# Long-endurance folding quadcopter

**Who needs it, and why**
- Inspection and emergency teams that own, fly and mend their aircraft. They lose working time to battery changes and to repairs sent away.
- They need a battery-powered industrial quadcopter that stays up for a whole task and travels folded in a van.

**In the air**
- 2 hours in the air without payload; lifts a 5 kg payload.
- 8.5 kg ready to fly, without payload.
- Works from −20 to +50 °C and in rain.
- Holds its heading beside steel structures, where a compass strays.
- Takes a level landing at 3 g with full payload.

**What it must fit**
- A case 550 x 500 x 500 mm inside, folded, propellers off.
- A landing pad 1.8 m square, open, propellers turning.
- Fleet electrical standard: 44.4 V nominal.
- Payloads: four M3 threads on an 80 mm square; 12 V, 2 A and a serial pair through a four-pole M8 socket (IEC 61076-2-104). They hang up to 240 mm below that face and bring their own damped mount.

**Upkeep**
- Batteries are changed without tools.
- Propellers, motors and landing gear are changed with hand tools, with the hull closed.

**Making and money**
- 200 aircraft a year.
- Factory cost of €6,500 with batteries, without payload. No more than €40,000 for tooling.
- We have our own machining, assembly and test shop. Outside firms do castings, forgings, sheet metal, composites, every common kind of plastics moulding, springs, coatings, heat treatment and circuit boards.

---

Sizes are in mm. Heights are from the ground, and y runs aft from the middle of the four rotors.

## Design decisions

**1. Start from weight and energy.** Bought units weigh 6.7 kg, of which the batteries are 4.9 kg. With structure, wiring and screws I estimate 9.7 kg, over the 8.5 kg asked.
- Laden hover: 14.7 kg x 9.81 / 4 = 36 N a rotor. I design for 70 N, nearly twice that, for climb and gusts.
- Arm at the hull wall: 70 N x 441 mm = 31 N m.
- Landing: 14.7 kg x 3 x 9.81 / 2 = 216 N on each skid.
- Energy: 44.4 V x 30 Ah = 1332 Wh, so two hours allow 666 W.

**2. Four 29-inch propellers, driven directly.** Ideal hover power is 23.8^1.5 / √(2 x 1.225 x 0.425) = 114 W a rotor, 455 W in all. With losses I expect 715 W.
- 22-inch propellers would fold smaller, but at the same efficiency they need about 940 W and give 85 minutes.
- 34-inch propellers suit the pad. Without overlap, though, they need 64 mm more arm, and the folded length becomes 604 mm against the case's 550.
- Laden hover takes about 1.25 N m at 2100 rpm; the motor is rated at 1.3. That 4% is too little on an estimate: torque and winding heat at +50 °C have to be worked out and measured before release, and if they are too high, the motor must grow. The 2.5 N m peak takes 26 A at 0.095 N m/A, from a 40 A controller. No reducer is needed.
- The shaft runs in two 8 x 16 x 5 ball bearings. One of them takes the whole 70 N thrust; its static rating is several hundred newtons.

**3. Arms fold sideways, at two heights.** Folded down, a front motor would end at 366 − 356 − 38 = −28 mm, below the ground. Folded sideways at one height, front and rear arms would meet beside the hull. So the front axes lie at 366 and the rear ones at 309, which leaves 32 mm between tubes. The rear motors hang under their arms, out of the way of the front roots. The rear pair folds first.

**4. A pin and a sprung hook hold each fold.** Thrust puts 70 N x 356 mm = 25 N m on the joint. Over the 14 mm from its axis to the edge of its faces that is 1.8 kN, shared by a hardened 5 mm pin and the hook. The hook meets its tooth on a 5 degree wedge, which its spring drives home. The spring gives about 23 N at 13 mm, so against the spring alone the thumb needs 8 N at the 37 mm tail to start, and about 14 N at the end. Friction at the wedge adds to the start. Polyurethane washers hold a folded arm where it is put.

**5. A plastic hull over metal spars.** A carbon hull would be lighter, but its lay-up labour works against the cost aim. I choose rotationally moulded PA6, 3 mm thick: one simple tool gives a closed shell with all four arm roots. PA6 is too soft to hold the arms alone, so aluminium sleeves, lugs and a bulkhead carry each pair across.
- The sleeve, 22 x 2 mm 7075 tube, sees 70 N x 419 mm / 577 mm³ = 51 MPa at its lug.
- The 39 degree sweep also pitches each spar, by 36 N x 278 mm = 10 N m an arm in laden hover. In front, two knees pass this to the side walls; behind, floor and belly hold the low bulkhead.

**6. Aluminium arm tubes.** 25 x 1 mm 7075 tube sees 70 N x 318 mm / 435 mm³ = 51 MPa at the socket's mouth. Carbon tubes of the same size would save about 120 g an aircraft. I give that up for cost and for simple spares, but the missed weight reopens this choice and that of the hull.

**7. The battery floor is part of the structure.** Two 22.2 V packs in series stand in line on a 2.5 mm aluminium floor. It is screwed to both bulkheads, chin, ledges and leg beam, and closes a box that resists twist between the arm pairs. Its turned-up ends stop the packs. All its screws are flush, so nothing presses into a pack. The lid opens 105 degrees over a 126 mm wide hatch. The rear pack comes out first, then the front one slides aft and up.

**8. Legs from the side walls.** The belly stays free for the payload, whose face lies 276 mm above the ground. Legs splay 22 degrees to skids 392 mm apart. The 20 x 1 mm leg sees 216 N x 103 mm / 270 mm³ = 82 MPa at its elbow. Two M5 screws go up through belly and leg beam into each elbow's tongue, with 13 mm of thread. Driven from above, they would lie under the packs, and changing an elbow would mean opening the hull.

**9. Leads, aerials, heat and rain.**
- Power and throttle leads run inside the arms. At each fold a spiral sheath guards them, and loose coils in the tube give the slack.
- Two satellite antennas, 612 mm apart on the rear arms, give heading without the compass.
- Speed controllers sit on finned pod covers, and the radio on a finned sink under the chin.
- Foam and a rubber lip seal the lid, but for the notch at its latch, which vents the bay, and an 11 mm gap in the lip at the hinge's gooseneck, which still needs a seal. Holes drain the belly, and notches drain the front pods.

## Making

- **Hull:** PA6, rotationally moulded. Its wall thickness strays, so seats are milled 1 mm deep and the roots are bored.
- **Canopy and lid:** formed 1.5 mm polycarbonate, trimmed at the seam.
- **Lugs, knees, elbows, tees, folds, pods and their covers, rear bulkhead, leg beam, ledge blocks, heat sink, hinge and latch:** milled from 6061 or 7075. At 200 aircraft a year this spares casting tools. Inside corners suit the cutter.
- **Floor, front bulkhead, canopy rib, payload plate, latch's backing plate:** laser-cut sheet, drilled in jigs; the floor is also bent.
- **Arms, legs, skids, sleeves:** sawn tube; the floor's ledges are sawn angle. Arm tubes and sleeves stop 0.5 mm short, so that pins alone place them.
- **Fold pins, bushes, board spacers, propeller plates and adapters, antenna saddles:** turned.
- **Avionics plates:** routed phenolic laminate. **Pads, buffers, skid sleeves and gasket:** cut foam. **Springs and power board:** made outside.
- **Bought:** motors, controllers, propellers, packs, avionics, antennas, plugs, dampers and fasteners.

## Assembly and service

1. Pin the sleeves in their lugs and bond them into the hull. Slip the bulkheads over the lugs' dowels while the adhesive is wet. Add knees, fold collars and leg beam.
2. Fit ledges, payload plate and power board, then the legs.
3. Build each arm complete with pod and motor, and pin it to its collar.
4. Fit floor, radio and avionics tray, then packs, canopy, lid and latch. Propellers go on last.

A propeller comes off with four screws. A motor comes off from inside its pod, once the cover's six screws are out. Drawing one cross bolt at the elbow frees a leg with its skid. With the payload off, two screws under the belly free the elbow.

## Check against the brief

- **5 kg payload:** 280 N peak thrust against 144 N laden weight; to be tested.
- **2 hours:** missed. 1332 Wh / 715 W = 112 minutes, to empty packs. The cure is the weight, next line: at 8.5 kg, hover takes 715 x (8.5 / 9.7)^1.5 = 587 W, which gives 136 minutes, again to empty packs. Two hours would leave 12% in them; whether that is enough to land safely, also at −20 °C, must be flown.
- **8.5 kg:** missed; estimated 9.7 kg, to be weighed. The aluminium tubes and plastic hull are part of this. Before release, hull, arm tubes and packs must lose the 1.2 kg between them, with the packs still at 1332 Wh; each one's share, and the price against the €6,500, have to be worked out.
- **Case:** met, 478 x 427 x 445 mm folded, propellers off.
- **Pad:** met, 1558 x 1519 mm across the propeller discs.
- **44.4 V:** met.
- **Payload interface and 240 mm depth:** met, by four M3 standoffs on an 80 mm square, and a four-pole M8 socket with 12 V, 2 A and the serial pair. 276 − 240 = 36 mm stays free above the ground, of which the skids' foam can give 4.5 mm before the tees touch the ground.
- **3 g landing:** the leg sees 82 MPa, and the elbow's tongue 216 N x 143.5 mm / 359 mm³ = 86 MPa at its outer screw, against about 500 MPa yield for 7075-T6; the whole aircraft is to be tested.
- **Temperature, rain, heading:** to be tested.
- **Batteries without tools:** met, by latch, straps and plugs.
- **Propellers, motors, landing gear with the hull closed:** met; the leg elbows' screws are reached from under the belly.
- **Factory cost and tooling:** not costed; both sums are due before release, against €6,500 and €40,000. The PA6 hull, stock tube and milling without casting tools serve them; a lighter hull and lighter tubes may take back part of that, in tooling too.

A fold has no second lock, and an arm that opens in flight brings the aircraft down: each fold must get one before release. It has to keep the hook shut if the spring breaks, stay put under vibration and ice, and show at a glance that it is closed; how it does so has to be worked out and tried. The model doesn't have these changes yet: it still has the too heavy hull, arm tubes and packs, and folds without a second lock.

The arms sway and flap at an estimated 14 to 25 Hz. The rotors pass this as they spool up, but can also fall into it in flight: at 8.5 kg they hover at 26.6 turns a second, and 12% less thrust brings them to 25. The stiffness and damping of arms and folds must be settled so that no resonance builds up there, then tried in descents and gusts; this stays open.

Weak spots that I accept:
- A payload over 2 kg bolted on without its damped mount would bring the hull's pitch and roll modes near hover speed.
- The arm's leads are bedded in silicone at the pod, so changing a whole arm is a bench job.

design.py (build123d, millimetres) builds the pieces and their assembly, and ends with product, the parts list, where each made piece names the folder of its shop programs. Its other words: bodies: what moves as one, the first standing still; joins: how the copies of a body hold; joints: a tree, each at 0 in the pose drawn; after: joints that move first; holds_by: the pair that keeps a setting, or hand, or load; flexible: thin and springy; stops: copies that meet at the end of a range; springs: their two ends; cables: drawn only; order: each copy with the way it comes from, and how far; show: about six seconds of the product at work; in_place: wound, tied or threaded where it sits; carries: the load of its use; yearly: how many are made in a year; spec: the ratings, loads, sizes and flows of such a product; drives: what moves each axis; tools: tool points with their payload; balances: it walks, flies, swims or balances. Part 1 of 4:

FILE: design.py
"""Long-endurance folding quadcopter, 1135 mm wheelbase. The nose points to -y; +x is the aircraft's left."""
import functools
import math

from build123d import *


# ---------------------------------------------------------------- airframe
ROTOR_X, ROTOR_Y = 411, 391.5
SWEEP = 39                                  # of each arm, from the cross axis
FRONT_Z, REAR_Z = 366, 309                  # arm axes: the pairs pass each other when folded
FOLD_AT, FOLD_ANGLE = 85, 140               # joint face, along the arm from the side wall
ARMS = {"front left": (1, -1), "front right": (-1, -1), "rear left": (1, 1), "rear right": (-1, 1)}
BLADE_ANGLES = {"front left": 56, "front right": -48, "rear left": -50, "rear right": 58}

# ---------------------------------------------------------------- fuselage
HALF_W, WALL = 68, 3
NOSE_Y, NOSE_L, TAIL_Y, BULGE_Y = -204, 84, 156, 166
BELLY_Z, CHIN_Z, BULGE_Z, DECK_Z = 284, 319, 350, 396
RAMP_Y = (-90, -30)                         # from the chin down to the belly
SIDE_RADII = (30, 20, 36, 150)              # chin, belly, heel, bulge
EDGE_R, RIM_R, BLEND_R = 9, 2, 4
FLANGE, HATCH_END, HATCH_R = 5, 141, 8      # the deck's rim round the hatch
LAND, BILGE, BILGE_Y, UNDERCUT, UNDERCUT_Y = 1, (119, 139, 9), 60.5, (76, 40), 133     # seats in belly, chin, walls and deck, milled deeper than the wall strays
CHIN_SEAT_IN, SPOT_FACE = 8.5, 18           # the chin's seat, from the side; the seats for the nuts on the ramp
ROOT_START, ROOT_NECK, NECK_R = -34, 50, 13.5
ROOT_SECTION = {-1: (37, 26), 1: (36, 24)}  # half width and height where the front and rear roots start
WALL_SCREW, WALL_SCREW_HOLE = (2.5, 5), 2.9  # three button heads on each side wall
KNEE_SCREW, ANGLE_SCREW_Z = (-55, 22), 315    # two into the knee, at this y, above and below the front arm's axis; one into the rear ledge
DRAINS = [(23, -16), (0, 66)]               # in the belly, either side of the leg beam

# ---------------------------------------------------------------- canopy and lid
SKIN, HOOD_IN, HOOD_Z = 1.5, 1.5, 397.4     # wall, set-back from the side, lower edge
CROWN = [(-100, 443), (-72, 443), (-48, 440), (-25, 436), (20, 430), (80, 422), (144, 414)]
FULLNESS = (2.2, 3.4)                       # of the section at the nose and at the tail; 2 is an ellipse
HOOD_END_R, HOOD_LEAN = 10, 3
SEAM_Y, SEAM_AXES, SEAM_GAP = -37, (72, 24), 0.8      # the cross seam is an ellipse in plan
NOTCH_W, NOTCH_Y, NOTCH_R = 40, 145.5, 3
GASKET_T, SEAM_LIP = 2, (9, 0.8)
HINGE_X, CANOPY_SCREW_Y, LID_SCREW_Y = 8, -72, -25
PIVOT_Y, PIVOT_Z, HINGE_PIN, LID_ANGLE = -80, 434.5, 3, 105     # hidden gooseneck hinge
BRACKET_W, BRACKET_Y, BRACKET_DROP, BRACKET_WEB, BRACKET_TAIL_W = 24, (-90, -66), 4, 4, 12
NECK_W, NECK_T, NECK_RADIUS, EYE_R, FOOT_L, FOOT_TAIL = 9, 4, 24, 3.5, 12, 38
RIB_T, RIB_ARCH, RIB_SCREW = 3, (55, 30), (24, 431)  # the canopy's rib and its screws
LATCH_Y, LATCH_Z, LATCH_ANGLE = 142, 401.5, 22
LATCH_W, LATCH_TAIL_W, LATCH_SEAT, LATCH_SPRING_AT = 6, 3, 3.5, 6
LATCH_BAR, LATCH_NOSE, LATCH_STEM, LATCH_PIN, LATCH_CHEEK, LATCH_POCKET = 16, -0.5, 5.5, 2, 3, 4.3
LATCH_RAMP, LATCH_RAMP_L = 42, 9.5          # the lead-in that the closing lid's edge lands on
LATCH_BASE, LATCH_SCREW_X, LATCH_SCREW_Y, BACKING = (36, -4.5, 10.5), 13.5, 6.5, (36, 8, 3)
LATCH_SPRING = dict(wire=0.6, outer=4, active_coils=8, free_length=12.6, fitted_length=9.5)

# ---------------------------------------------------------------- inside the fuselage
PLATE_T = 2
BULKHEAD_Y, BULKHEAD_T, BULKHEAD_HALF = -118, 3, 58      # the front one's rear face; the rear one is its mirror in y
BULKHEAD_RAIL, BULKHEAD_BAND, REAR_WINDOW, REAR_FLANGE = 6, 26, (40, 16, 306), (8, 5)
ROOT_SLEEVE_D, ROOT_SLEEVE_WALL, ROOT_BORE, ROOT_BORE_L = 22, 2, 22.25, 22
ROOT_LUG_R, ROOT_LUG_L, ROOT_LUG_LIP, ROOT_GUSSET = 13, 22, 2, (12, 52)
ROOT_FLANGE, ROOT_FLANGE_X, ROOT_SCREW_X, ROOT_DOWEL_X, ROOT_DOWEL = (5, 20), 22, (34.5, 45.5), (26, 54), 4
DOWEL_SLOT, DOWEL_LEAD = 1.5, 0.4           # in a bulkhead: the inner dowel's travel, and the chamfer that leads both in
FRONT_GUSSET, EAR = 7, (64, 24)             # a front lug's ears: how far out they reach, and how far above and below the arm's axis
KNEE_L, KNEE_HALF, KNEE_T, KNEE_GAP, KNEE_R = 74, 26, 1.5, (30, 27), 5      # _GAP: where the lug and its leads pass
KNEE_FOOT, KNEE_BOLT, KNEE_PAD = (57, 3.5), (60.5, 19.5), (15, 8, 3)      # a foot's inner face and thickness, its bolt, and the pad for a wall screw
FLOOR_HALF, FLOOR_T, FLOOR_SCREW_X, FLOOR_END_X, FLOOR_SINK, CHIN_SCREW_Y = 59, 2.5, 13, (18, 52), (3.5, 6.8), -105
STOP_HALF, STOP_H, STOP_SCREW_X, STOP_SCREW_Z, STOP_POST = 56, 32, (17, 50), 334, 12      # the floor's turned-up ends
FLOOR_BAYS, FLOOR_BAY_HALF, FLOOR_BRACE = ((-98, -9), (9, 106)), 35, 5
ANGLE, ANGLE_L, ANGLE_Y, ANGLE_SCREW_X, SEAT_D = (20, 10, 2), 16, (-54, 41), 54, 22      # the floor's ledges, on seats milled in the side walls
PACK, PACK_R, PAD, PAD_X, BUFFER = (116, 120, 78), 6, (12, 232, 2), 41, (110, 24, 2)
STRAP, STRAP_AT, STRAP_X, STRAP_SLOT = (20, 1.2), (-22, 14), 49.5, (4, 22)  # _AT: along each pack, from its middle
LOOP, LOOP_AT, LOOP_ARCH = (12, 1), -5, (60, 28, 15.5)                      # the arch: across its feet and its top, and its clear height
PLUG, PLUG_NOSE, PLUG_BOSS, PLUG_AT, PLUG_POLES = (20, 21, 10), (8, 18, 7), (18, 22, 11), (18, -43.5), 11      # XT90, and the mouth of a pack's socket
PLUG_KEY = 2                                # the chamfers beside its minus pole, which lies toward the pack's -y
MAIN_X, MAIN_Y, LINK_Z = 39.5, 137, 374     # where the battery's leads run aft and down, and their series link
BEAM_HALF, BEAM_T, BEAM_SCREW_X = 59, 16, 12
BEAM_WINDOW, BEAM_WINDOW_Z, LINING = (14, 17, 4), 22, 0.8
LEDGE, LEDGE_DROP, LEDGE_SCREW, LEDGE_TAP, LEDGE_CROWN = (16, 8, 12), 8, 12, 7.5, 40
NOSE_LEDGE_ANGLE, TRAY_Z = 30, 347
TRAY_IN, TRAY_NOSE, TRAY_END, TRAY_TONGUE = 11, -187, -127, (36, 2.5)
DAMPER, DAMPER_AT, CONTROLLER_Y = (8, 10), (33, 14), -149
CONTROLLER, RADIO, RECEIVER, COMPASS = (54, 38, 17), (54, 30, 14), (44, 28, 12), (22, 14, 7)
RADIO_Y, RADIO_TAP, RECEIVER_Y, COMPASS_Y = -142, 6, -174, -179
SINK_L, SINK_BASE, SINK_BOSS, SINK_PLAY = 40, 2, (44, 20), 0.6              # the radio's heat sink, under the chin
SINK_FIN, SINK_PITCH, SINK_FINS, SINK_SCREW_FIN = (1.2, 7), 5.2, 13, 3      # a screw stands in place of the third fin from the middle
BOARD, BOARD_WINGS, BOARD_Y, BOARD_HOLES, SPACER = (76, 72, 1.6), (112, 28, 12), 50, (33, 31), (6, 5)
TERMINAL, DRIVE_PLUG, DRIVE_POLES = (7, 29.3), {-1: (38, -18), 1: (21.2, 36)}, 5      # on the board: M5 terminals and the noses of the XT30 sockets
THROTTLE_PLUG, CONTROLLER_PLUG_Y, SUPPLY_PLUG = {-1: (22, -31), 1: (33, 17)}, -23, (5, -31)
PAYLOAD_SQUARE, PAYLOAD_T, PAYLOAD_EDGE, STANDOFF = 80, 3, 7, (4.2, 8)
OUTLET_Y, OUTLET_STUD, OUTLET_POLES = -60, 10, 2.4      # _POLES: from its supply pair to its serial pair
CLINCH = (4.2, 0.9, 6.3, 1.5)               # M3 self-clinching nut: shank and body, across and high
FLUSH_NUT = (4.4, 2.3, 0.05)                # M3 self-clinching flush nut: its hole, its length, and how tight it is drawn
WHIP_X, WHIP_Y, WHIP_L, WHIP_LEAN, WHIP_STUD, WHIP_WASHER = 30, -70, 42, 16, 10, (6.4, 12, 1.6)

# ---------------------------------------------------------------- arms
TUBE_D, TUBE_WALL, GLUE_GAP = 25, 1, 0.1
END_GAP = 0.5                               # at sawn and trimmed ends, so that the cross pins alone place a tube or sleeve
PIN_PLAY, DOWEL_FIT, BUSH_PLAY, CLAMP_PLAY, PILOT_PLAY = 0.03, 0.02, 0.03, 0.2, 0.05       # on the diameter; a pod's clamp takes tube as drawn, 25 +-0.1
SLEEVE_R, SLEEVE_FLAT = 14, 7
COLLAR_L, SOCKET_L, LIP, CABLE_BORE, LINER_T = 29, 38, 3, 18, 1.2
SHEATH_D, GRIP_L, GRIP_SQUEEZE = 10, 12, 0.8      # the leads' sheath at a fold, and the bush that anchors it
KEY_D, KEY_HOLE, POD_KEY_HOLE, KEY_BEADS, KEY_HEAD = 3, 3.1, 3.2, 3.08, (5.4, 1.9)      # cross pins clock every joint from spar to motor; the headed ones are ISO 8746
LUG_KEY, COLLAR_KEY, TUBE_KEY, POD_KEY = (12, 4), (20, 5), (11, 10), (-52, 4)      # place along the arm, from the piece's origin, and length
PIN_Y, PIN_D, PIN_HEAD, KNUCKLE_R, KNUCKLE_HALF, FORK_BACK = 19.5, 5, (8, 1.5), 5, 6, 9
FORK_PLAY, FORK_FLOOR = 0.1, 5.3
FORK_RAMP, FORK_RAMP_ANGLE = 2, 30          # inside both cheeks; it leads the friction washers in
WASHER_T, WASHER_SQUEEZE = 1.5, 0.3         # friction washers between knuckle and fork
BUSH_D, BUSH_L = 7, 5.5
TOOTH_T, TOOTH_Y, TOOTH_EDGE = 4, -20.5, 0.6
CATCH_X, CATCH_Y, CATCH_ANGLE, CATCH_PIN = 20, -18, 12, 3
CATCH_HALF, CATCH_WEB, CATCH_SEAT, CATCH_TAIL, LUG_HALF = 9, 5, 4, 37, 5
CHEEK_R, CHEEK_L = 3.4, 9
HOOK_REACH, HOOK_RAMP, HOOK_ROOT_R, TAKE_UP = 2, 7.5, 1.6, 3      # TAKE_UP: degrees that the hook can go on, as it wears
CATCH_SPRING_AT, CATCH_SPRING_Y, SPRING_POCKET = 13, -14, 7
CATCH_SPRING = dict(wire=0.9, outer=6.5, active_coils=5, free_length=14.5, fitted_length=11)
ANTENNA_AT, ANTENNA, SADDLE, SADDLE_L = 135, (20, 18, 53), (21, 19), 11.5
SMA, SMA_L, JACK_FLANGE, JACK_TAIL, JACK_SEAT = (6.35, 0.706), 6, (9, 2), (3, 4), 15      # SMA jack, 1/4-36 UNS; its seat from the tube's axis

# ---------------------------------------------------------------- motor pods
POD_R, POD_TOP, POD_BOTTOM, POD_WALL, POD_DECK, COVER_T = 37.5, 8, -9, 2.5, 2.5, 3
DECK_CHAMFER, DECK_CHAMFER_ARC = 1, 150
CLAMP_X, CLAMP_END, TUBE_STOP = -82, -38, -44
FIN_HALF, FIN_Z, FIN_TAPER, SLIT, SLIT_END, SAW_R = 5, -21, (-54, -40), 1.5, -49, 16
CLAMP_SCREWS, CLAMP_SCREW_Z, CLAMP_SEAT = (-73, -62), -17, 4.5
POD_CABLE_D, POD_CABLE_Z, VENT_R, VENT_W, VENT_ARC = 13.5, -1.4, 26, 9, 24      # an XT30 plug passes the grommet
POD_DRAIN, POD_DRAIN_ANGLES = (7, 3), (120, -120)      # notches in the rim, beside the clamp, let out the rain that comes through the vents
COVER_SCREW_R, COVER_SCREWS, BOSS_R = 33.5, 6, 3
FIN_COUNT, FIN_SLOT, FIN_RADII, FIN_DEPTH, DISH_R, DISH_DEPTH = 18, 3, (14.5, 26.5), 2.2, (11, 29.5), 0.8
LAMP = (4, 11, 13)
DRIVER, DRIVER_SOCKET = (38, 30, 9), 2

# ---------------------------------------------------------------- motors, from their mounting face
MOTOR_HOLES, MOTOR_PILOT, MOTOR_FOOT = 32, 20, (40, 4)      # four M3
BEARING, BEARING_Z = (8, 16, 5), (1, 13)                    # 688
SLOTS, POLES, CORE_R, CORE_Z = 36, 42, (25, 26.5, 34), (8.5, 15.5)
COIL_R, COIL_Z, COIL_W, TOOTH_W = (27, 33), (4, 18.5), 4.4, 2
MAGNET_R, BELL_Z, BELL_HUB, SEAT_Z, SPOKES = (34.4, 36), (7.5, 20), (30, 19), 25, 6
RING_TOP, BELL_SPIGOT = 18.5, (1, 2.5)                      # the steel ring ends under the bell's rim, on a spigot of this wall and length

# ---------------------------------------------------------------- propellers
HUB_D, HUB_T, HUB_HOLES, HUB_BORE, PLATE, PLATE_BORE = 32, 7, 20, 8, (28, 3), 5
ADAPTER, ADAPTER_RECESS, ADAPTER_SPIGOT = (30, 7), 4.3, 4
# radius, leading edge, trailing edge, pitch angle, thickness, height of the leading edge
BLADE = [(8, 13, -13, 0, 6.2, 0), (22, 13.5, -13.5, 0, 6.2, 0), (38, 14.5, -15, 6, 6.4, 0.5), (56, 17, -25, 14, 6.4, 4), (78, 19, -38, 18, 6.2, 6.5),
         (102, 20.5, -46, 19, 5.4, 8), (128, 21, -47, 17, 4.5, 8), (162, 21, -44, 14.5, 3.7, 7.5), (200, 20, -39, 12, 3, 7), (242, 18.5, -33, 10, 2.6, 6),
         (285, 16, -26, 8.5, 2.2, 5.5), (320, 13.5, -20.5, 7.5, 1.9, 5), (346, 11, -16.5, 7, 1.7, 5), (361, 8.5, -14, 7, 1.6, 4.5), (368, 3, -10.5, 7, 1.5, 4)]
CAMBER, TRAILING_T = 0.06, 0.9

# ---------------------------------------------------------------- landing gear
SPLAY, SKID_X, SKID_L, SKID_D, LEG_D = 22, 196, 438, 18, 20
FOAM_D, FOAM_BORE, FOAM_L = 35, 16, 93
PLUG_HEAD, PLUG_HEAD_D, PLUG_L, PLUG_RIB, PLUG_RIBS = 2, 22, 12, 16.8, (3, 6.5, 10)
ELBOW_Z, ELBOW_R, ELBOW_EDGE, ELBOW_HEAD, ELBOW_L, ELBOW_STOP, ELBOW_BOLT = 313, 12.5, 10, 14, 44, 10, 34
LEG_SLEEVE_D, BOLT_FLAT = 24, 11.5
TONGUE, TONGUE_Z, TONGUE_SCREWS, TONGUE_HOLE = (46, 16, 14), 311, (15.5, 39), 22
TONGUE_SINK, TONGUE_ACCESS = (9.5, 6), 10   # the screws' heads lie in the leg beam, and are reached through belly and payload plate
TEE_L, TEE_D, TEE_H, TEE_STOP, TEE_BOLTS, TEE_BLEND = 40, (22, 26), 38, 11, (16, 33), 5

# ---------------------------------------------------------------- worked out


def sin(degrees):
    return math.sin(math.radians(degrees))


def cos(degrees):
    return math.cos(math.radians(degrees))


def tan(degrees):
    return math.tan(math.radians(degrees))


def polar(radius, degrees, centre=(0, 0)):
    return centre[0] + radius * cos(degrees), centre[1] + radius * sin(degrees)


CUTTER_R = 3.2                              # inside corners of milled outlines
UP, DOWN = (Align.CENTER, Align.CENTER, Align.MIN), (Align.CENTER, Align.CENTER, Align.MAX)
ARM_L = (ROTOR_X - HALF_W) / cos(SWEEP)
ROOT_Y = ROTOR_Y - ARM_L * sin(SWEEP)
TUBE_START = LIP + END_GAP                  # from the joint face
TUBE_L = ARM_L + TUBE_STOP - END_GAP - FOLD_AT - TUBE_START
CHEEK_Y = NOSE_Y + NOSE_L
ROOT_END = FOLD_AT - COLLAR_L - END_GAP
ROOT_SLEEVE_START = ROOT_LUG_LIP + END_GAP
ROOT_SLEEVE_L = FOLD_AT - TUBE_START - ROOT_SLEEVE_START
RIB_Y = BULKHEAD_Y - BULKHEAD_T             # the front bulkhead's front face, on which lugs and canopy rib lie
BULKHEAD_TOP = RIB_SCREW[1] + 4
SEAT_T = WALL - LAND                        # the wall that is left at a seat
FLOOR_Z, BILGE_Z = CHIN_Z + SEAT_T, BELLY_Z + SEAT_T
SEAT_X = HALF_W - SEAT_T                    # of ledges and knees
KNEE_SEAT = (RIB_Y, RIB_Y + KNEE_L + KNEE_FOOT[1] + 1)      # long enough to slide the knee up to its lug
ANGLE_SEATS = [(s * (SEAT_X - SEAT_D / 2), y) for s in (1, -1) for y in ANGLE_Y]
BACKING_Z = DECK_Z - SEAT_T - BACKING[2]
FLOOR_TOP = FLOOR_Z + FLOOR_T
PACK_Z = FLOOR_TOP + PAD[2]
PACK_Y = [BULKHEAD_Y + FLOOR_T + (k + 1) * BUFFER[2] + (k + 0.5) * PACK[1] for k in range(2)]
STOP_Y = PACK_Y[1] + PACK[1] / 2 + BUFFER[2]
STRAP_Y = [PACK_Y[0] - STRAP_AT[0], PACK_Y[1] + STRAP_AT[1]]
FORK_HALF = KNUCKLE_HALF + WASHER_T - WASHER_SQUEEZE
SINK_SCREWS = [(s * SINK_SCREW_FIN * SINK_PITCH, 0) for s in (1, -1)]
CHIN_SCREWS = [(s * x, CHIN_SCREW_Y) for s in (1, -1) for x in FLOOR_END_X]
STOP_SCREWS = [(s * x, STOP_SCREW_Z) for s in (1, -1) for x in STOP_SCREW_X]
BOARD_Z = BILGE_Z + SPACER[1]
DAMPED_Z = TRAY_Z + PLATE_T + DAMPER[1]
SKID_Z = FOAM_D / 2
SKID_TUBE_L = SKID_L - 2 * PLUG_HEAD
LEG_SPAN = (ELBOW_Z - SKID_Z) / cos(SPLAY)
LEG_L = LEG_SPAN - TEE_STOP - ELBOW_STOP
ELBOW_X = SKID_X - LEG_SPAN * sin(SPLAY) - HALF_W
RAMP_ANGLE = math.degrees(math.atan2(CHIN_Z - BELLY_Z, RAMP_Y[1] - RAMP_Y[0]))
BOARD_SCREWS = [(x * BOARD_HOLES[0], BOARD_Y + y * BOARD_HOLES[1]) for x in (1, -1) for y in (1, -1)]
DAMPERS = [(x * DAMPER_AT[0], CONTROLLER_Y + y * DAMPER_AT[1]) for x in (1, -1) for y in (1, -1)]


def root_plane(side, end):
    """Where an arm's axis leaves the side wall: x along the arm, z up."""
    return Plane((side * HALF_W, end * ROOT_Y, FRONT_Z if end < 0 else REAR_Z), (side * cos(SWEEP), end * sin(SWEEP), 0), (0, 0, 1))


def fold_place(side, end):
    """The joint face of a fold, rolled so that its knuckle (+y) lies toward the middle of the aircraft."""
    return root_plane(side, end).location * Pos(FOLD_AT, 0, 0) * Rot(0 if side * end < 0 else 180, 0, 0)


def root_place(side, end):
    """Where an arm's axis leaves the side wall, rolled like its fold."""
    return fold_place(side, end) * Pos(-FOLD_AT, 0, 0)


def pod_place(side, end):
    """The centre of a motor pod, z toward the propeller: up in front, down behind."""
    return root_plane(side, end).location * Pos(ARM_L, 0, 0) * Rot(0 if end < 0 else 180, 0, 0)


def ledge_places():
    """The screws of the two ledge blocks in the nose, on the inside of the wall, x outward."""
    a, b = HALF_W - WALL, NOSE_L - WALL
    x, y = a * cos(NOSE_LEDGE_ANGLE), CHEEK_Y - b * sin(NOSE_LEDGE_ANGLE)
    lean = math.degrees(math.atan2(a * sin(NOSE_LEDGE_ANGLE), b * cos(NOSE_LEDGE_ANGLE)))
    return [Location((x, y, TRAY_Z - LEDGE_DROP), -lean), Location((-x, y, TRAY_Z - LEDGE_DROP), 180 + lean)]


def ledge_screws():
    """Where the upright screws enter the ledge blocks."""
    return [tuple((place * Pos(-LEDGE_SCREW, 0, 0)).position)[:2] for place in ledge_places()]


def on_ramp(x, y):
    """On the outside of the ramp under the chin, z inward."""
    return Pos(x, y, CHIN_Z - (y - RAMP_Y[0]) * tan(RAMP_ANGLE)) * Rot(-RAMP_ANGLE, 0, 0)


WHIP, OUTLET = on_ramp(WHIP_X, WHIP_Y), on_ramp(0, OUTLET_Y)
RAMP_SEATS = WHIP_SEAT, OUTLET_SEAT = [place * Pos(0, 0, SEAT_T) for place in (WHIP, OUTLET)]
WALL_SCREWS = [Pos(s * HALF_W, y, z) * Rot(0, s * 90, 0) for s in (1, -1)
               for y, z in (*[(KNEE_SCREW[0], FRONT_Z + up * KNEE_SCREW[1]) for up in (1, -1)], (ANGLE_Y[1], ANGLE_SCREW_Z))]


def shell_holes():
    """The holes through the fuselage: a place on its outside with z outward, and the diameter."""
    below = [(x, y, 3.4) for x, y in BOARD_SCREWS] + [(x, 0, 4.5) for x in (BEAM_SCREW_X, -BEAM_SCREW_X)] + [(x, y, 3.4) for x, y in DRAINS]
    below += [(x, 0, TONGUE_ACCESS) for x in TONGUE_XS]
    return [*[(Pos(x, y, BELLY_Z) * Rot(180, 0, 0), d) for x, y, d in below],
            *[(Pos(x, y, CHIN_Z) * Rot(180, 0, 0), 3.4) for x, y in CHIN_SCREWS],
            *[(place, WALL_SCREW_HOLE) for place in WALL_SCREWS],
            *[(Pos(x, LATCH_Y + LATCH_SCREW_Y, DECK_Z), 3.4) for x in (LATCH_SCREW_X, -LATCH_SCREW_X)],
            *[(place * Pos(WALL, 0, 0) * Rot(0, 90, 0), 3.4) for place in ledge_places()],
            *[(Pos(s * HALF_W, 0, TONGUE_Z) * Rot(0, s * 90, 0), TONGUE_HOLE) for s in (1, -1)],
            (WHIP * Rot(180, 0, 0), 6.5), (OUTLET * Rot(180, 0, 0), 8.4)]


# ================================================================ shared sketches


def round_corners(sketch, corners, radius):
    """Rounds the corners of the sketch in hand that lie at the given points."""
    fillet([sketch.vertices().sort_by_distance((*corner, 0))[0] for corner in corners], radius)


def round_inside(radius):
    """Rounds every inside corner of the sketch in hand."""
    offset(amount=radius)
    offset(amount=-radius)


def hull(radius, *groups):
    """A circle drawn out by tangents to groups of corners, listed anticlockwise."""
    def touch(corner, way):
        return math.degrees(math.atan2(corner[1], corner[0]) + way * math.acos(radius / math.hypot(*corner)))
    with BuildSketch() as sketch:
        with BuildLine():
            for group, following in zip(groups, groups[1:] + groups[:1]):
                leave = touch(group[-1], 1)
                Polyline(polar(radius, touch(group[0], -1)), *group, polar(radius, leave))
                CenterArc((0, 0), radius, leave, (touch(following[0], -1) - leave) % 360)
        make_face()
    return sketch.sketch


def plan(inset, tail, corner=0):
    """The fuselage from above, set back by inset, as far as y = tail."""
    half = HALF_W - inset
    with BuildSketch() as sketch:
        with BuildLine():
            EllipticalCenterArc((0, CHEEK_Y), half, NOSE_L - inset, start_angle=180, arc_size=180)
            Polyline((half, CHEEK_Y), (half, tail), (-half, tail), (-half, CHEEK_Y))
        make_face()
        if corner:
            round_corners(sketch, [(half, tail), (-half, tail)], corner)
    return sketch.sketch


def keel(inset):
    """The fuselage from the side (y, z), set back by inset."""
    corners = [(RAMP_Y[0], CHIN_Z), (RAMP_Y[1], BELLY_Z), (BULGE_Y, BELLY_Z), (BULGE_Y, BULGE_Z)]
    over = (2 * TAIL_Y - BULGE_Y, 2 * DECK_Z - BULGE_Z)
    with BuildSketch() as sketch:
        Polygon(over, (NOSE_Y - 20, over[1]), (NOSE_Y - 20, CHIN_Z), *corners, align=None)
        for corner, radius in zip(corners, SIDE_RADII):
            round_corners(sketch, [corner], radius)
        if inset:
            offset(amount=-inset)
    return sketch.sketch


# ================================================================ fuselage


def tub(inset):
    with BuildPart() as part:
        extrude(Plane.XY.offset(DECK_Z - inset) * plan(inset, BULGE_Y + 20), amount=DECK_Z - BELLY_Z + 20, dir=(0, 0, -1))
        extrude(Plane.YZ * keel(inset), amount=2 * HALF_W, both=True, mode=Mode.INTERSECT)
        walls = [f for f in part.faces() if f.geom_type == GeomType.EXTRUSION or abs(f.normal_at().X) > 0.999]
        fillet([e for f in walls for e in f.edges() if e.center().Z < DECK_Z - inset - 1 and sum(e in g.edges() for g in walls) == 1], EDGE_R - inset)
        if RIM_R > inset:
            fillet(part.faces().sort_by(Axis.Z)[-1].edges(), RIM_R - inset)
    return part.part


def root(side, end, inset, length):
    """An arm root: a flared horn that ends in a round neck. Only its bore is a fit; its trimmed end is sealed to the fold's collar across a gap."""
    rows = [(ROOT_START, *ROOT_SECTION[end]), (ROOT_NECK, NECK_R, NECK_R)]
    across = Plane(root_plane(side, end).origin, root_plane(side, end).y_dir, root_plane(side, end).x_dir)
    with BuildPart() as part:
        for along, wide, high in rows:
            with BuildSketch(across.offset(along)):
                Ellipse(wide - inset, high - inset)
        loft(ruled=True)
        with BuildSketch(across.offset(ROOT_NECK)):
            Circle(NECK_R - inset)
        extrude(amount=length - ROOT_NECK)
    return part.part


@functools.cache
def fuselage_form(inset=0, beyond=0):
    """The closed shape of the fuselage with its four roots, which run on by beyond."""
    with BuildPart() as part:
        add(tub(inset))
        for side, end in ARMS.values():
            horn = root(side, end, inset, ROOT_END + beyond)
            before = part.part
            add(horn)
            fillet(new_edges(before, horn, combined=part.part), BLEND_R + inset)
    return part.part


def hatch():
    return plan(FLANGE, HATCH_END, HATCH_R)


def chin_seat():
    return plan(CHIN_SEAT_IN, RAMP_Y[0] + EDGE_R + 1, EDGE_R + 0.5)


def make_fuselage():
    with BuildPart() as part:
        add(fuselage_form())
        add(fuselage_form(WALL, 1), mode=Mode.SUBTRACT)
        extrude(Plane.XY.offset(DECK_Z - WALL - 1) * hatch(), amount=WALL + 2, dir=(0, 0, 1), mode=Mode.SUBTRACT)
        with BuildSketch(Plane.XY.offset(BILGE_Z)):
            with Locations((0, BILGE_Y)):
                RectangleRounded(*BILGE)
        extrude(amount=2, mode=Mode.SUBTRACT)
        extrude(Plane.XY.offset(FLOOR_Z) * chin_seat(), amount=2, dir=(0, 0, 1), mode=Mode.SUBTRACT)
        with Locations(*RAMP_SEATS):
            Cylinder(SPOT_FACE / 2, 2, align=UP, mode=Mode.SUBTRACT)
        with BuildSketch(Plane.XY.offset(BACKING_Z)):
            with Locations((0, UNDERCUT_Y)):
                SlotOverall(*UNDERCUT)
        extrude(amount=BACKING[2], mode=Mode.SUBTRACT)
        with BuildSketch(Plane.XY.offset(FLOOR_Z - ANGLE[1])):
            with Locations(*ANGLE_SEATS):
                SlotCenterToCenter(ANGLE_L, SEAT_D, rotation=90)
        extrude(amount=ANGLE[1], mode=Mode.SUBTRACT)
        with BuildSketch(Plane.XY.offset(FRONT_Z)):
            with Locations(*[(s * (SEAT_X - SEAT_D / 2), sum(KNEE_SEAT) / 2) for s in (1, -1)]):
                SlotCenterToCenter(KNEE_SEAT[1] - KNEE_SEAT[0], SEAT_D, rotation=90)
        extrude(amount=KNEE_HALF + END_GAP, both=True, mode=Mode.SUBTRACT)
        with BuildSketch(Plane.XY.offset(CHIN_Z - 1)):
            with Locations((0, RADIO_Y)):
                SlotOverall(SINK_BOSS[0] + SINK_PLAY, SINK_BOSS[1] + SINK_PLAY)
        extrude(amount=WALL + 2, mode=Mode.SUBTRACT)
        with Locations(*[root_place(*arm) * Pos(ROOT_END + 1, 0, 0) * Rot(0, 90, 0) for arm in ARMS.values()]):
            Cylinder(ROOT_BORE / 2, ROOT_BORE_L, rotation=(0, 0, 30), align=DOWN, mode=Mode.SUBTRACT)
        for place, diameter in shell_holes():
            with Locations(place):
                Cylinder(diameter / 2, 2 * WALL + 3, rotation=(0, 0, 30), mode=Mode.SUBTRACT)
    return part.part


# ================================================================ canopy and lid


def hood_section(y, half, top, fullness):
    """An arch across the hood at y, on a base 2 below its edge."""
    base, steps = HOOD_Z - 2, 8
    turns = [90 * (k / steps) ** (fullness / 2) for k in range(steps + 1)]
    rise = [(top - base) * sin(t) ** (2 / fullness) for t in turns]
    right = [((half - tan(HOOD_LEAN) * min(z, half)) * abs(cos(t)) ** (2 / fullness), base + z) for t, z in zip(turns, rise)]
    points = [Vector(x, y, z) for x, z in right] + [Vector(-x, y, z) for x, z in right[-2::-1]]
    return Wire([Edge.make_spline(points, parameters=list(range(len(points)))), Edge.make_line(points[-1], points[0])])


def crown(y):
    """Height of the hood's centre line."""
    (y0, z0), (y1, z1) = next((pair for pair in zip(CROWN, CROWN[1:]) if y <= pair[1][0]), CROWN[-2:])
    return z0 + (z1 - z0) * (y - y0) / (y1 - y0)


@functools.cache
def hood(inset=0):
    """Canopy and lid as one solid: an elliptic nose, the falling crown, and a rounded tail."""
    base, back = HOOD_Z - 2, HOOD_IN + inset
    half, nose, tail = HALF_W - back, NOSE_Y + back, TAIL_Y - HOOD_IN - HOOD_END_R
    rows = []
    for turn in (4, 10, 18, 27, 37, 48, 60, 74):
        y = CHEEK_Y - (CHEEK_Y - nose) * cos(turn)
        rows.append((y, half * sin(turn), base + (CROWN[0][1] - inset - base) * math.sqrt(1 - ((CROWN[0][0] - y) / (CROWN[0][0] - nose)) ** 2)))
    rows.append((CHEEK_Y, half, base + (CROWN[0][1] - inset - base) * math.sqrt(1 - ((CROWN[0][0] - CHEEK_Y) / (CROWN[0][0] - nose)) ** 2)))
    rows += [(y, half, crown(y) - inset) for y in (-96, -72, -48, -25, 0, 25, 50, 75, 98, 116, 129, 138)]
    for turn in (0, 22, 42, 60, 76):
        radius = HOOD_END_R - inset
        rows.append((tail + radius * sin(turn), half - radius * (1 - cos(turn)), base + (crown(tail) - inset - base) * cos(turn)))
    full = [FULLNESS[0] + (FULLNESS[1] - FULLNESS[0]) * max(y / tail, 0) for y, _, _ in rows]
    return Solid.make_loft([hood_section(*row, n) for row, n in zip(rows, full)])


def hood_height(inset, *points):
    """Heights of the hood's outside (inset 0) or inside (inset SKIN) over the points."""
    return [max(hit.Z for hit, _ in hood(inset).find_intersection_points(Axis((x, y, 0), (0, 0, 1)))) for x, y in points]


def aft_of_seam(shift):
    """In plan: all that lies behind the cross seam, which is moved forward by shift."""
    with BuildSketch() as sketch:
        with Locations((0, SEAM_Y)):
            Ellipse(SEAM_AXES[0] + shift, SEAM_AXES[1] + shift)
            Rectangle(2 * SEAM_AXES[0] + 20, 250, align=(Align.CENTER, Align.MIN))
    return sketch.sketch


def notch():
    with BuildSketch() as sketch:
        with Locations((0, NOTCH_Y + NOTCH_W / 2)):
            RectangleRounded(NOTCH_W, NOTCH_W, NOTCH_R)
    return sketch.sketch


@functools.cache
def hood_shell():
    with BuildPart() as part:
        add(hood())
        add(hood(SKIN), mode=Mode.SUBTRACT)
        split(bisect_by=Plane.XY.offset(HOOD_Z), keep=Keep.TOP)
    return part.part


def make_canopy():
    with BuildPart() as part:
        add(hood_shell())
        extrude(Plane.XY.offset(DECK_Z) * aft_of_seam(SEAM_GAP / 2), amount=60, mode=Mode.SUBTRACT)
        with Locations(*[(x, CANOPY_SCREW_Y, crown(CANOPY_SCREW_Y)) for x in (HINGE_X, -HINGE_X)]):
            Cylinder(1.7, 10, mode=Mode.SUBTRACT)
    return part.part


@functools.cache
def lid_foot():
    """On the lid's centre line at its two screws, z square to the skin."""
    front, middle, back = hood_height(0, *[(0, LID_SCREW_Y + y) for y in (-FOOT_L / 2, 0, FOOT_L / 2)])
    return Pos(0, LID_SCREW_Y, middle) * Rot(math.degrees(math.atan2(back - front, FOOT_L)), 0, 0)


def make_lid():
    with BuildPart() as part:
        add(hood_shell())
        extrude(Plane.XY.offset(DECK_Z) * aft_of_seam(-SEAM_GAP / 2), amount=60, mode=Mode.INTERSECT)
        extrude(Plane.XY.offset(DECK_Z) * notch(), amount=30, mode=Mode.SUBTRACT)
        with Locations(*[lid_foot() * Pos(x, 0, 0) for x in (HINGE_X, -HINGE_X)]):
            Cylinder(1.7, 10, mode=Mode.SUBTRACT)
    return part.part


# ================================================================ propellers


def blade_line(row, share):
    """A point of the camber line (y, z), share of the chord behind the leading edge."""
    _, lead, trail, pitch, _, height = row
    chord = lead - trail
    return lead - share * chord, height - share * chord * tan(pitch) + 4 * CAMBER * chord * share * (1 - share) * min(pitch / 7, 1)


def blade_section(row):
    """An aerofoil with a round nose and a narrow flat trailing edge."""
    def skin(share, side):
        y, z = blade_line(row, share)
        form = 2.6 * math.sqrt(share) * (1 - share)
        return Vector(row[0], y, z + side * ((row[4] - TRAILING_T / 3) * form + TRAILING_T * share) / 2)
    shares = [(k / 7) ** 2 for k in range(8)]
    points = [skin(s, 1) for s in shares[:0:-1]] + [skin(s, -1) for s in shares]
    return Wire([Edge.make_spline(points, parameters=list(range(len(points)))), Edge.make_line(points[-1], points[0])])


@functools.cache
def make_propeller_ccw():
    # Bought: hot-pressed carbon, 29 x 10.5 inch, sold in balanced pairs; about the middle of its hub
    blade = Solid.make_loft([blade_section(row) for row in BLADE])
    with BuildPart() as part:
        Cylinder(HUB_D / 2, HUB_T)
        with PolarLocations(0, 2):
            add(blade)
        Hole(HUB_BORE / 2 + 0.05)
        with PolarLocations(HUB_HOLES / 2, 4):
            Hole(1.6)
    return part.part


def make_propeller_cw():
    with BuildPart() as part:
        add(mirror(make_propeller_ccw(), Plane.XZ, mode=Mode.PRIVATE))
    return part.part


def make_propeller_plate():
    with BuildPart() as part:
        Cylinder(PLATE[0] / 2, PLATE[1], align=UP)
        chamfer(part.faces().sort_by(Axis.Z)[-1].edges(), 0.5)
        Hole(PLATE_BORE / 2)
        with PolarLocations(HUB_HOLES / 2, 4):
            Hole(1.6)
    return part.part


def make_propeller_adapter():
    # Drops a rear propeller, whose blades flex up toward the arm in fast flight; centred on the shaft, it centres the hub
    with BuildPart() as part:
        Cylinder(ADAPTER[0] / 2, ADAPTER[1], align=UP)
        Cylinder(HUB_BORE / 2, ADAPTER[1] + ADAPTER_SPIGOT, align=UP)
        chamfer(part.faces().sort_by(Axis.Z)[-1].edges(), 0.5)
        Cylinder((HUB_BORE + PILOT_PLAY) / 2, ADAPTER_RECESS, align=UP, mode=Mode.SUBTRACT)
        with PolarLocations(HUB_HOLES / 2, 4):
            Hole(1.6)
    return part.part


# ================================================================ lid fittings

WEB_EDGE = (BRACKET_Y[1] - PIVOT_Y, BRACKET_WEB)
STOP_ANGLE = math.degrees(math.atan2(*WEB_EDGE[::-1]) - math.asin(NECK_T / 2 / math.hypot(*WEB_EDGE)))
BRACKET_TAIL = (RIB_Y + 0.3 - PIVOT_Y, BULKHEAD_TOP + 0.2 - PIVOT_Z)
BRACKET_TOP = min(hood_height(SKIN, (BRACKET_TAIL_W / 2, RIB_Y), *[(BRACKET_W / 2, y) for y in BRACKET_Y])) - PIVOT_Z
LATCH_FOOT = LATCH_Z - DECK_Z
LATCH_BAR_Z = hood_height(0, (0, LATCH_Y + 1))[0] - LATCH_Z + 0.1
LATCH_SPRING_Z = 1 - LATCH_FOOT


def make_hinge_bracket():
    # Bedded in adhesive under the canopy, about the pivot; its web stops the open lid, and its tail passes that load to the bulkhead
    front, back = (y - PIVOT_Y for y in BRACKET_Y)
    with BuildPart() as part:
        with BuildSketch(Plane.XY.offset(-BRACKET_DROP)) as sketch:
            with Locations((0, back)):
                Rectangle(BRACKET_W, back - front, align=(Align.CENTER, Align.MAX))
                Rectangle(BRACKET_TAIL_W, back - BRACKET_TAIL[0], align=(Align.CENTER, Align.MAX))
            round_corners(sketch, [(s * BRACKET_TAIL_W / 2, front) for s in (1, -1)], CUTTER_R)
        extrude(amount=BRACKET_TOP + BRACKET_DROP)
        with Locations((0, front, BRACKET_TAIL[1])):
            Box(BRACKET_W, 40, 20, align=(Align.CENTER, Align.MAX, Align.MAX), mode=Mode.SUBTRACT)
        with Locations((0, front - 4, BRACKET_WEB)):
            Box(NECK_W + 0.4, 40, 20, align=(Align.CENTER, Align.MIN, Align.MAX), mode=Mode.SUBTRACT)
        fillet([e for e in part.edges().filter_by(Axis.Z) if abs(e.center().Y - front + 4) < 0.01], CUTTER_R)
        with Locations(Plane.YZ):
            Hole((HINGE_PIN - DOWEL_FIT) / 2)
        with Locations(*[(x, CANOPY_SCREW_Y - PIVOT_Y) for x in (HINGE_X, -HINGE_X)]):
            Hole(1.5)
    return part.part


@functools.cache
def neck_foot():
    """Midway between the two screws on the face that the lid lies on, from the pivot."""
    corners = [(lid_foot() * Pos(BRACKET_W / 2, y, 0)).position for y in (-FOOT_L / 2, FOOT_L / 2)]
    drop = max(p.Z - z for p, z in zip(corners, hood_height(SKIN, *[(p.X, p.Y) for p in corners])))
    return Pos(0, -PIVOT_Y, -PIVOT_Z) * lid_foot() * Pos(0, 0, -drop)


def make_gooseneck():
    # Swings the lid up and clear of the canopy; its long foot is bedded in adhesive under the lid
    start, inner, outer = STOP_ANGLE - LID_ANGLE, NECK_RADIUS - NECK_T / 2, NECK_RADIUS + NECK_T / 2
    rail = [(neck_foot() * Pos(0, y, z)).position for y, z in ((FOOT_L / 2, 0), (-FOOT_L * 3, 0), (-FOOT_L * 3, -NECK_T), (FOOT_L / 2, -NECK_T))]
    with BuildPart() as part:
        with BuildSketch(Plane.YZ):
            Polygon((0, 0), *[polar(3 * outer, a) for a in (start, -45, 8)], align=None)
            Circle(outer, mode=Mode.INTERSECT)
            Polygon(*[(p.Y, p.Z) for p in rail], align=None)
            Circle(inner, mode=Mode.SUBTRACT)
            with Locations(Rot(0, 0, start)):
                Rectangle(outer, NECK_T, align=(Align.MIN, Align.CENTER))
            Circle(EYE_R)
            round_inside(2.2)
            Circle((HINGE_PIN + PIN_PLAY) / 2, mode=Mode.SUBTRACT)
        extrude(amount=NECK_W / 2, both=True)
        with Locations(neck_foot()):
            with Locations((0, FOOT_TAIL / 2)):
                Box(BRACKET_W, FOOT_L + FOOT_TAIL, NECK_T, align=DOWN)
            with Locations((HINGE_X, 0), (-HINGE_X, 0)):
                Cylinder(1.5, 3 * NECK_T, mode=Mode.SUBTRACT)
    return part.part


def make_canopy_rib():
    # Bonded into the canopy; two screws draw it to the front bulkhead
    cut = Plane((0, RIB_Y - RIB_T, HOOD_Z), (1, 0, 0), (0, -1, 0))
    arch = cut.to_local_coords(section(hood(SKIN), cut).face()).moved(Pos(0, -GLUE_GAP))
    with BuildPart() as part:
        with BuildSketch():
            add(arch)
            with Locations((0, 1)):
                Rectangle(2 * HALF_W, HALF_W, align=(Align.CENTER, Align.MIN), mode=Mode.INTERSECT)
            Ellipse(*RIB_ARCH, mode=Mode.SUBTRACT)
            with Locations(*[(x, RIB_SCREW[1] - HOOD_Z) for x in (RIB_SCREW[0], -RIB_SCREW[0])]):
                Circle(1.5, mode=Mode.SUBTRACT)
        extrude(amount=RIB_T)
    return part.part


def make_gasket():
    # Self-adhesive closed-cell foam; the latch's base completes the sill, and the notch above it vents the bay
    with BuildPart() as part:
        with BuildSketch():
            add(plan(HOOD_IN - 0.5, TAIL_Y - 1, EDGE_R))
            add(hatch(), mode=Mode.SUBTRACT)
            with Locations((0, TAIL_Y)):
                Rectangle(LATCH_BASE[0] + 0.4, 60, mode=Mode.SUBTRACT)
        extrude(amount=GASKET_T)
    return part.part


def make_seam_lip():
    # Rubber strip stuck under the canopy's edge, lapping under the lid; notched for the gooseneck
    with BuildPart() as part:
        add(hood(SKIN))
        add(hood(SKIN + SEAM_LIP[1]), mode=Mode.SUBTRACT)
        with BuildSketch(Plane.XY.offset(DECK_Z + GASKET_T + 0.5)):
            add(aft_of_seam(SEAM_LIP[0] / 2))
            add(aft_of_seam(-SEAM_LIP[0] / 2), mode=Mode.SUBTRACT)
            with Locations((0, SEAM_Y - SEAM_AXES[1] - 1.5)):
                Rectangle(NECK_W + 2, 2 * SEAM_LIP[0], align=(Align.CENTER, Align.MIN), mode=Mode.SUBTRACT)
        extrude(amount=60, mode=Mode.INTERSECT)
    return part.part


def make_latch_base():
    # About the latch's pivot
    width, front, back = LATCH_BASE
    with BuildPart() as part:
        with Locations((0, (front + back) / 2, -LATCH_FOOT)):
            Box(width, back - front, LATCH_FOOT - LATCH_SEAT, align=UP)
            Box(LATCH_BAR, back - front, LATCH_FOOT + LATCH_CHEEK, align=UP)
        with Locations((0, 0, -LATCH_SEAT)):
            Box(LATCH_W + 0.2, 30, 10, align=UP, mode=Mode.SUBTRACT)
        with Locations((0, LATCH_SPRING_AT, LATCH_SPRING_Z)):
            Cylinder(LATCH_POCKET / 2, 3, align=UP, mode=Mode.SUBTRACT)
        with Locations(Plane.YZ):
            Hole((LATCH_PIN - DOWEL_FIT) / 2)
        with Locations((LATCH_SCREW_X, LATCH_SCREW_Y), (-LATCH_SCREW_X, LATCH_SCREW_Y)):
            Hole(1.6)
    return part.part


def make_backing_plate():
    # Bonded under the deck for the latch's screws
    with BuildPart() as part:
        with BuildSketch():
            RectangleRounded(BACKING[0], BACKING[1], 2)
            with Locations((LATCH_SCREW_X, 0), (-LATCH_SCREW_X, 0)):
                Circle(1.5, mode=Mode.SUBTRACT)
        extrude(amount=BACKING[2])
    return part.part


def make_latch():
    # A thumb lever: its toe stands on the base when hooked, its heel when freed. The closing lid's edge pushes it aside by the long upper ramp;
    # the cross bar's lower ramp draws the lid down, and the lid then pulls straight at the pivot
    heel = [polar(s, LATCH_ANGLE, polar(LATCH_SEAT, LATCH_ANGLE - 90)) for s in (0.8, 8.5)]
    bar, shoulder, hub = LATCH_BAR_Z, 8, 6.5
    tip = [(LATCH_NOSE, bar + 1.4), (LATCH_NOSE, bar + 0.9), (2, bar)]
    brow = polar(3.2, LATCH_RAMP, tip[0])
    nose = [(3.5, bar), (3.5, brow[1]), brow, *tip]
    with BuildPart() as part:
        with BuildSketch(Plane.YZ) as side:
            Polygon((-LATCH_SEAT, -LATCH_SEAT), (-0.8, -LATCH_SEAT), *heel, (heel[1][0], 10), (12, 17.5), (23.5, 20.5), (23, 23),
                    polar(LATCH_RAMP_L, LATCH_RAMP, tip[0]), *tip, (LATCH_STEM, bar), (LATCH_STEM, hub), (2.5, hub), (-LATCH_SEAT, 3), align=None)
            round_inside(1.6)
            Circle((LATCH_PIN + PIN_PLAY) / 2, mode=Mode.SUBTRACT)
        extrude(amount=LATCH_W / 2, both=True)
        with Locations((LATCH_W / 2, 0, shoulder), (-LATCH_W / 2, 0, shoulder)):
            Box(LATCH_W - LATCH_TAIL_W, 60, 30, align=UP, mode=Mode.SUBTRACT)
        with BuildSketch(Plane.YZ):
            Polygon(*nose, align=None)
        extrude(amount=LATCH_BAR / 2, both=True)
        with Locations((0, LATCH_SPRING_AT, LATCH_SPRING_Z + LATCH_SPRING["fitted_length"])):
            Cylinder(LATCH_POCKET / 2, 10, align=DOWN, mode=Mode.SUBTRACT)
    return part.part


def coil(spring):
    with BuildPart() as part:
        Cylinder(spring["outer"] / 2, spring["fitted_length"], align=UP)
        Hole(spring["outer"] / 2 - spring["wire"])
    return part.part


def make_latch_spring():
    return coil(LATCH_SPRING)


# ================================================================ spars
# Sleeves, lugs and a bulkhead carry each pair of arms across the fuselage. The sweep also pitches each spar, by 10 N m an arm in laden hover:
# two knees pass that to the side walls in front, and floor and belly hold the low bulkhead behind. A motor rises 3.6 mm in laden hover, 0.7 of it from its fold.
# With the folds' give, the arms sway and flap together at 14 to 25 Hz, under the hover's 28.5 to 35 turns a second, and pitch and roll the hull at 44 Hz and more.

ROOT_SCREWS = [s * x for s in (1, -1) for x in ROOT_SCREW_X]

ROOT_DOWELS = [s * x for s in (1, -1) for x in ROOT_DOWEL_X]
DOWEL_SLOTS, DOWEL_HOLES = ROOT_DOWELS[::2], ROOT_DOWELS[1::2]
ROOT_SCREW_SINK = (4.5, 9)
REAR_FLOOR_SCREWS = [(x, -BULKHEAD_Y - REAR_FLANGE[0] / 2) for x, _ in CHIN_SCREWS]
FLANGE_Y = ROOT_Y + RIB_Y                   # the face of a lug's flange, from its arm's root


def make_root_sleeve():
    # Stiffer than the arm's tube. Bonded and pinned in its lug and in the fold's collar; the moulded root is bonded round it, and steadies it
    return tube(ROOT_SLEEVE_D, ROOT_SLEEVE_L, ROOT_SLEEVE_HOLES, ROOT_SLEEVE_WALL)


def lug_outline(gusset):
    """Flange and gusset, from where the arm's axis leaves the side wall: x outward, y toward the middle of the aircraft."""
    back, tip = FLANGE_Y - ROOT_FLANGE[0], polar(gusset, -SWEEP)
    end, heel = ROOT_FLANGE_X - HALF_W, (FLANGE_Y * tan(SWEEP), FLANGE_Y)
    with BuildSketch() as sketch:
        Polygon((end, FLANGE_Y), (end, back), (ROOT_GUSSET[1] - HALF_W, back), polar(ROOT_LUG_R, -SWEEP - 90, tip), tip, (0, 0), heel, align=None)
        round_corners(sketch, [heel], CUTTER_R)
    return sketch.sketch


def lug_on(flange):
    """A sleeve's socket on a flange that is bonded, dowelled and screwed to its bulkhead."""
    axis, thick, bore = Rot(0, 0, -SWEEP), ROOT_FLANGE[0], ROOT_SLEEVE_D + GLUE_GAP
    with BuildPart() as part:
        add(flange)
        with Locations(axis * Rot(0, 90, 0)):
            Cylinder(ROOT_LUG_R, ROOT_LUG_L, rotation=(0, 0, 90), align=UP)
            Cylinder(CABLE_BORE / 2, 4 * ROOT_LUG_LIP, mode=Mode.SUBTRACT)
            with Locations((0, 0, ROOT_LUG_LIP)):
                Cylinder(bore / 2, ROOT_LUG_L, align=UP, mode=Mode.SUBTRACT)
        chamfer([e for e in part.edges().filter_by(GeomType.CIRCLE) if abs(e.radius - bore / 2) < 1e-3 and e.arc_center.length > ROOT_LUG_L - 1], 0.4)
        with Locations(*[Pos(x - HALF_W, FLANGE_Y, 0) * Rot(-90, 0, 0) for x in ROOT_SCREW_X]):
            Cylinder(2, thick, align=DOWN, mode=Mode.SUBTRACT)
        with Locations(*[Pos(x - HALF_W, FLANGE_Y, 0) * Rot(-90, 0, 0) for x in ROOT_DOWEL_X]):
            Cylinder((ROOT_DOWEL - DOWEL_FIT) / 2, thick + 2, align=DOWN, mode=Mode.SUBTRACT)
        with Locations(axis * Pos(LUG_KEY[0], ROOT_LUG_R, 0) * Rot(-90, 0, 0)):
            Cylinder(KEY_D / 2, 6, mode=Mode.SUBTRACT)
    return part.part


def make_root_lug():
    with BuildPart() as flange:
        extrude(lug_outline(ROOT_GUSSET[0]), amount=ROOT_FLANGE[1] / 2, both=True)
    return lug_on(flange.part)


def make_front_lug():
    # A root lug with two ears, to which its knee is bolted
    start = ROOT_GUSSET[1] - HALF_W
    with BuildPart() as flange:
        extrude(lug_outline(FRONT_GUSSET), amount=ROOT_LUG_R, both=True)
        with Locations(*[(start, FLANGE_Y, s * ROOT_FLANGE[1]) for s in (1, -1)]):
            Box(HALF_W, HALF_W, ROOT_FLANGE[1], align=(Align.MAX, Align.CENTER, Align.CENTER), mode=Mode.SUBTRACT)
        with Locations((start, FLANGE_Y, 0)):
            Box(EAR[0] - ROOT_GUSSET[1], ROOT_FLANGE[0], 2 * EAR[1], align=(Align.MIN, Align.MAX, Align.CENTER))
        with Locations(*[Pos(KNEE_BOLT[0] - HALF_W, FLANGE_Y, s * KNEE_BOLT[1]) * Rot(-90, 0, 0) for s in (1, -1)]):
            Cylinder(1.5, ROOT_FLANGE[0], align=DOWN, mode=Mode.SUBTRACT)
    return lug_on(flange.part)


KNEE_SCREWS = [(KNEE_SCREW[0] - RIB_Y, s * KNEE_SCREW[1]) for s in (1, -1)]
KNEE_BOLTS = [Pos(KNEE_FOOT[1], s * KNEE_BOLT[1], SEAT_X - KNEE_BOLT[0]) * Rot(0, 90, 0) for s in (1, -1)]


def make_spar_knee():
    # Bonded flat on its seat in the side wall and screwed through it; x runs aft from the lug's ears, z inward
    with BuildPart() as part:
        with BuildSketch() as web:
            Rectangle(KNEE_L, 2 * KNEE_HALF, align=(Align.MIN, Align.CENTER))
            round_corners(web, [(KNEE_L, s * KNEE_HALF) for s in (1, -1)], KNEE_R)
            SlotOverall(2 * KNEE_GAP[0], KNEE_GAP[1], mode=Mode.SUBTRACT)
        extrude(amount=KNEE_T)
        with BuildSketch():
            add(web.sketch)
            Rectangle(2 * KNEE_FOOT[1], 2 * KNEE_HALF, mode=Mode.INTERSECT)
        extrude(amount=SEAT_X - KNEE_FOOT[0])
        with BuildSketch():
            with Locations(*[(KNEE_L, s * KNEE_HALF) for s in (1, -1)]):
                RectangleRounded(2 * KNEE_PAD[0], 2 * KNEE_PAD[1], CUTTER_R)
            add(web.sketch, mode=Mode.INTERSECT)
        extrude(amount=KNEE_PAD[2])
        with Locations(*KNEE_SCREWS):
            Hole(WALL_SCREW[0] / 2)
        with Locations(*KNEE_BOLTS):
            Cylinder(1.7, KNEE_FOOT[1], align=DOWN, mode=Mode.SUBTRACT)
    return part.part


def front_bulkhead_outline():
    """x across, y is the height. A band joins the lugs, between the knees' feet; the tray's tongue lies in the slot under it. Its foot stands clear of the chin."""
    half = KNEE_FOOT[0] - END_GAP
    right = [(half, FLOOR_Z + LAND), (half, DECK_Z + 6), (RIB_SCREW[0] + 4, BULKHEAD_TOP)]
    with BuildSketch() as rim:
        Polygon(*right, *[(-x, y) for x, y in right[::-1]], align=None)
    with BuildSketch() as windows:
        add(offset(rim.sketch, -BULKHEAD_RAIL - 2, mode=Mode.PRIVATE))
        with Locations((0, FRONT_Z)):
            Rectangle(2 * HALF_W, BULKHEAD_BAND, mode=Mode.SUBTRACT)
        with Locations((0, TRAY_Z)):
            Rectangle(2 * HALF_W, 2 * BULKHEAD_RAIL + 1, mode=Mode.SUBTRACT)
        with Locations(*STOP_SCREWS):
            Rectangle(STOP_POST, 2 * STOP_POST, mode=Mode.SUBTRACT)
        fillet(windows.vertices(), 4)
    with BuildSketch() as sketch:
        add(rim.sketch)
        with Locations((0, FRONT_Z)):
            RectangleRounded(2 * BULKHEAD_HALF, BULKHEAD_BAND, 1)
        add(windows.sketch, mode=Mode.SUBTRACT)
        with Locations((0, TRAY_Z + 2.5)):
            SlotCenterToCenter(TRAY_TONGUE[0] + 1, 5, mode=Mode.SUBTRACT)
    return sketch.sketch


def rear_bulkhead_outline():
    """Under the floor; the battery's leads pass its window."""
    with BuildSketch() as sketch:
        with Locations((0, (BILGE_Z + FLOOR_Z) / 2)):
            RectangleRounded(2 * BULKHEAD_HALF, FLOOR_Z - BILGE_Z, 1)
        with Locations((0, REAR_WINDOW[2])):
            RectangleRounded(*REAR_WINDOW[:2], 4, mode=Mode.SUBTRACT)
    return sketch.sketch


def dowel_ways(height):
    """A slip fit for the lugs' dowels: a hole for each outer one, and a slot for each inner one."""
    with BuildSketch() as sketch:
        with Locations(*[(x, height) for x in DOWEL_HOLES]):
            Circle((ROOT_DOWEL + PIN_PLAY) / 2)
        with Locations(*[(x, height) for x in DOWEL_SLOTS]):
            SlotCenterToCenter(DOWEL_SLOT, ROOT_DOWEL + PIN_PLAY)
    return sketch.sketch


def spar_plate(outline, height):
    """A bulkhead's plate, below z = 0, with the holes for two lugs that lie on its underside."""
    with BuildPart() as part:
        extrude(outline, amount=BULKHEAD_T, dir=(0, 0, -1))
        extrude(dowel_ways(height), amount=BULKHEAD_T, dir=(0, 0, -1), mode=Mode.SUBTRACT)
        ways = [w for w in part.faces().sort_by(Axis.Z)[0].inner_wires() if w.length < 5 * ROOT_DOWEL]
        chamfer([e for w in ways for e in w.edges()], DOWEL_LEAD)
        with Locations(*[(x, height) for x in ROOT_SCREWS]):
            CounterSinkHole(ROOT_SCREW_SINK[0] / 2, ROOT_SCREW_SINK[1] / 2, counter_sink_angle=90)
    return part.part


def make_front_bulkhead():
    # The floor's front end is screwed to it; it also carries the tray and the canopy
    with BuildPart() as part:
        add(spar_plate(front_bulkhead_outline(), FRONT_Z))
        with Locations(*STOP_SCREWS):
            Hole(1.5)
        with Locations(RIB_SCREW, (-RIB_SCREW[0], RIB_SCREW[1])):
            Hole(1.7)
    return part.part


def make_rear_bulkhead():
    # The floor is screwed to its flange
    wide, high = REAR_FLANGE
    with BuildPart() as part:
        add(spar_plate(rear_bulkhead_outline(), REAR_Z))
        with BuildSketch():
            add(rear_bulkhead_outline())
            with Locations((0, FLOOR_Z)):
                Rectangle(2 * HALF_W, 2 * high, mode=Mode.INTERSECT)
        extrude(amount=wide)
        with Locations(*[Pos(x, FLOOR_Z, wide / 2) * Rot(-90, 0, 0) for x, _ in REAR_FLOOR_SCREWS]):
            Hole(1.5, high)
    return part.part



TONGUE_XS = [s * (HALF_W - x) for s in (1, -1) for x in TONGUE_SCREWS]
ANGLE_SCREWS = [(s * ANGLE_SCREW_X, y) for s in (1, -1) for y in ANGLE_Y]
FLOOR_SCREWS = [(FLOOR_SCREW_X, 0), (-FLOOR_SCREW_X, 0), *ANGLE_SCREWS, *REAR_FLOOR_SCREWS]
FLOOR_SINKS = [Pos(x, y, FLOOR_T) for x, y in FLOOR_SCREWS]
STOP_SINKS = [Pos(x, BULKHEAD_Y + FLOOR_T, z - FLOOR_Z) * Rot(-90, 0, 0) for x, z in STOP_SCREWS]


def floor_openings():
    """Two cross-braced bays, the straps' slots, and the narrowed ends, which pass the knees' feet."""
    with BuildSketch() as windows:
        for front, back in FLOOR_BAYS:
            with Locations((0, (front + back) / 2)):
                Rectangle(2 * FLOOR_BAY_HALF, back - front)
                for s in (1, -1):
                    Rectangle(math.hypot(back - front, 2 * FLOOR_BAY_HALF), FLOOR_BRACE, rotation=s * math.degrees(math.atan2(back - front, 2 * FLOOR_BAY_HALF)), mode=Mode.SUBTRACT)
        fillet(windows.vertices(), 3)
    with BuildSketch() as sketch:
        add(windows.sketch)
        with Locations(*[(s * (STRAP_X + STRAP_SLOT[0] / 2), y) for s in (1, -1) for y in STRAP_Y]):
            RectangleRounded(*STRAP_SLOT, 1)

        with Locations(*[(s * (STOP_HALF + FLOOR_HALF / 2), y) for s in (1, -1) for y in (BULKHEAD_Y - STOP_H, STOP_Y + FLOOR_T + STOP_H)]):
            RectangleRounded(FLOOR_HALF, 2 * (STOP_H + 4 * FLOOR_T), 3)
    return sketch.sketch
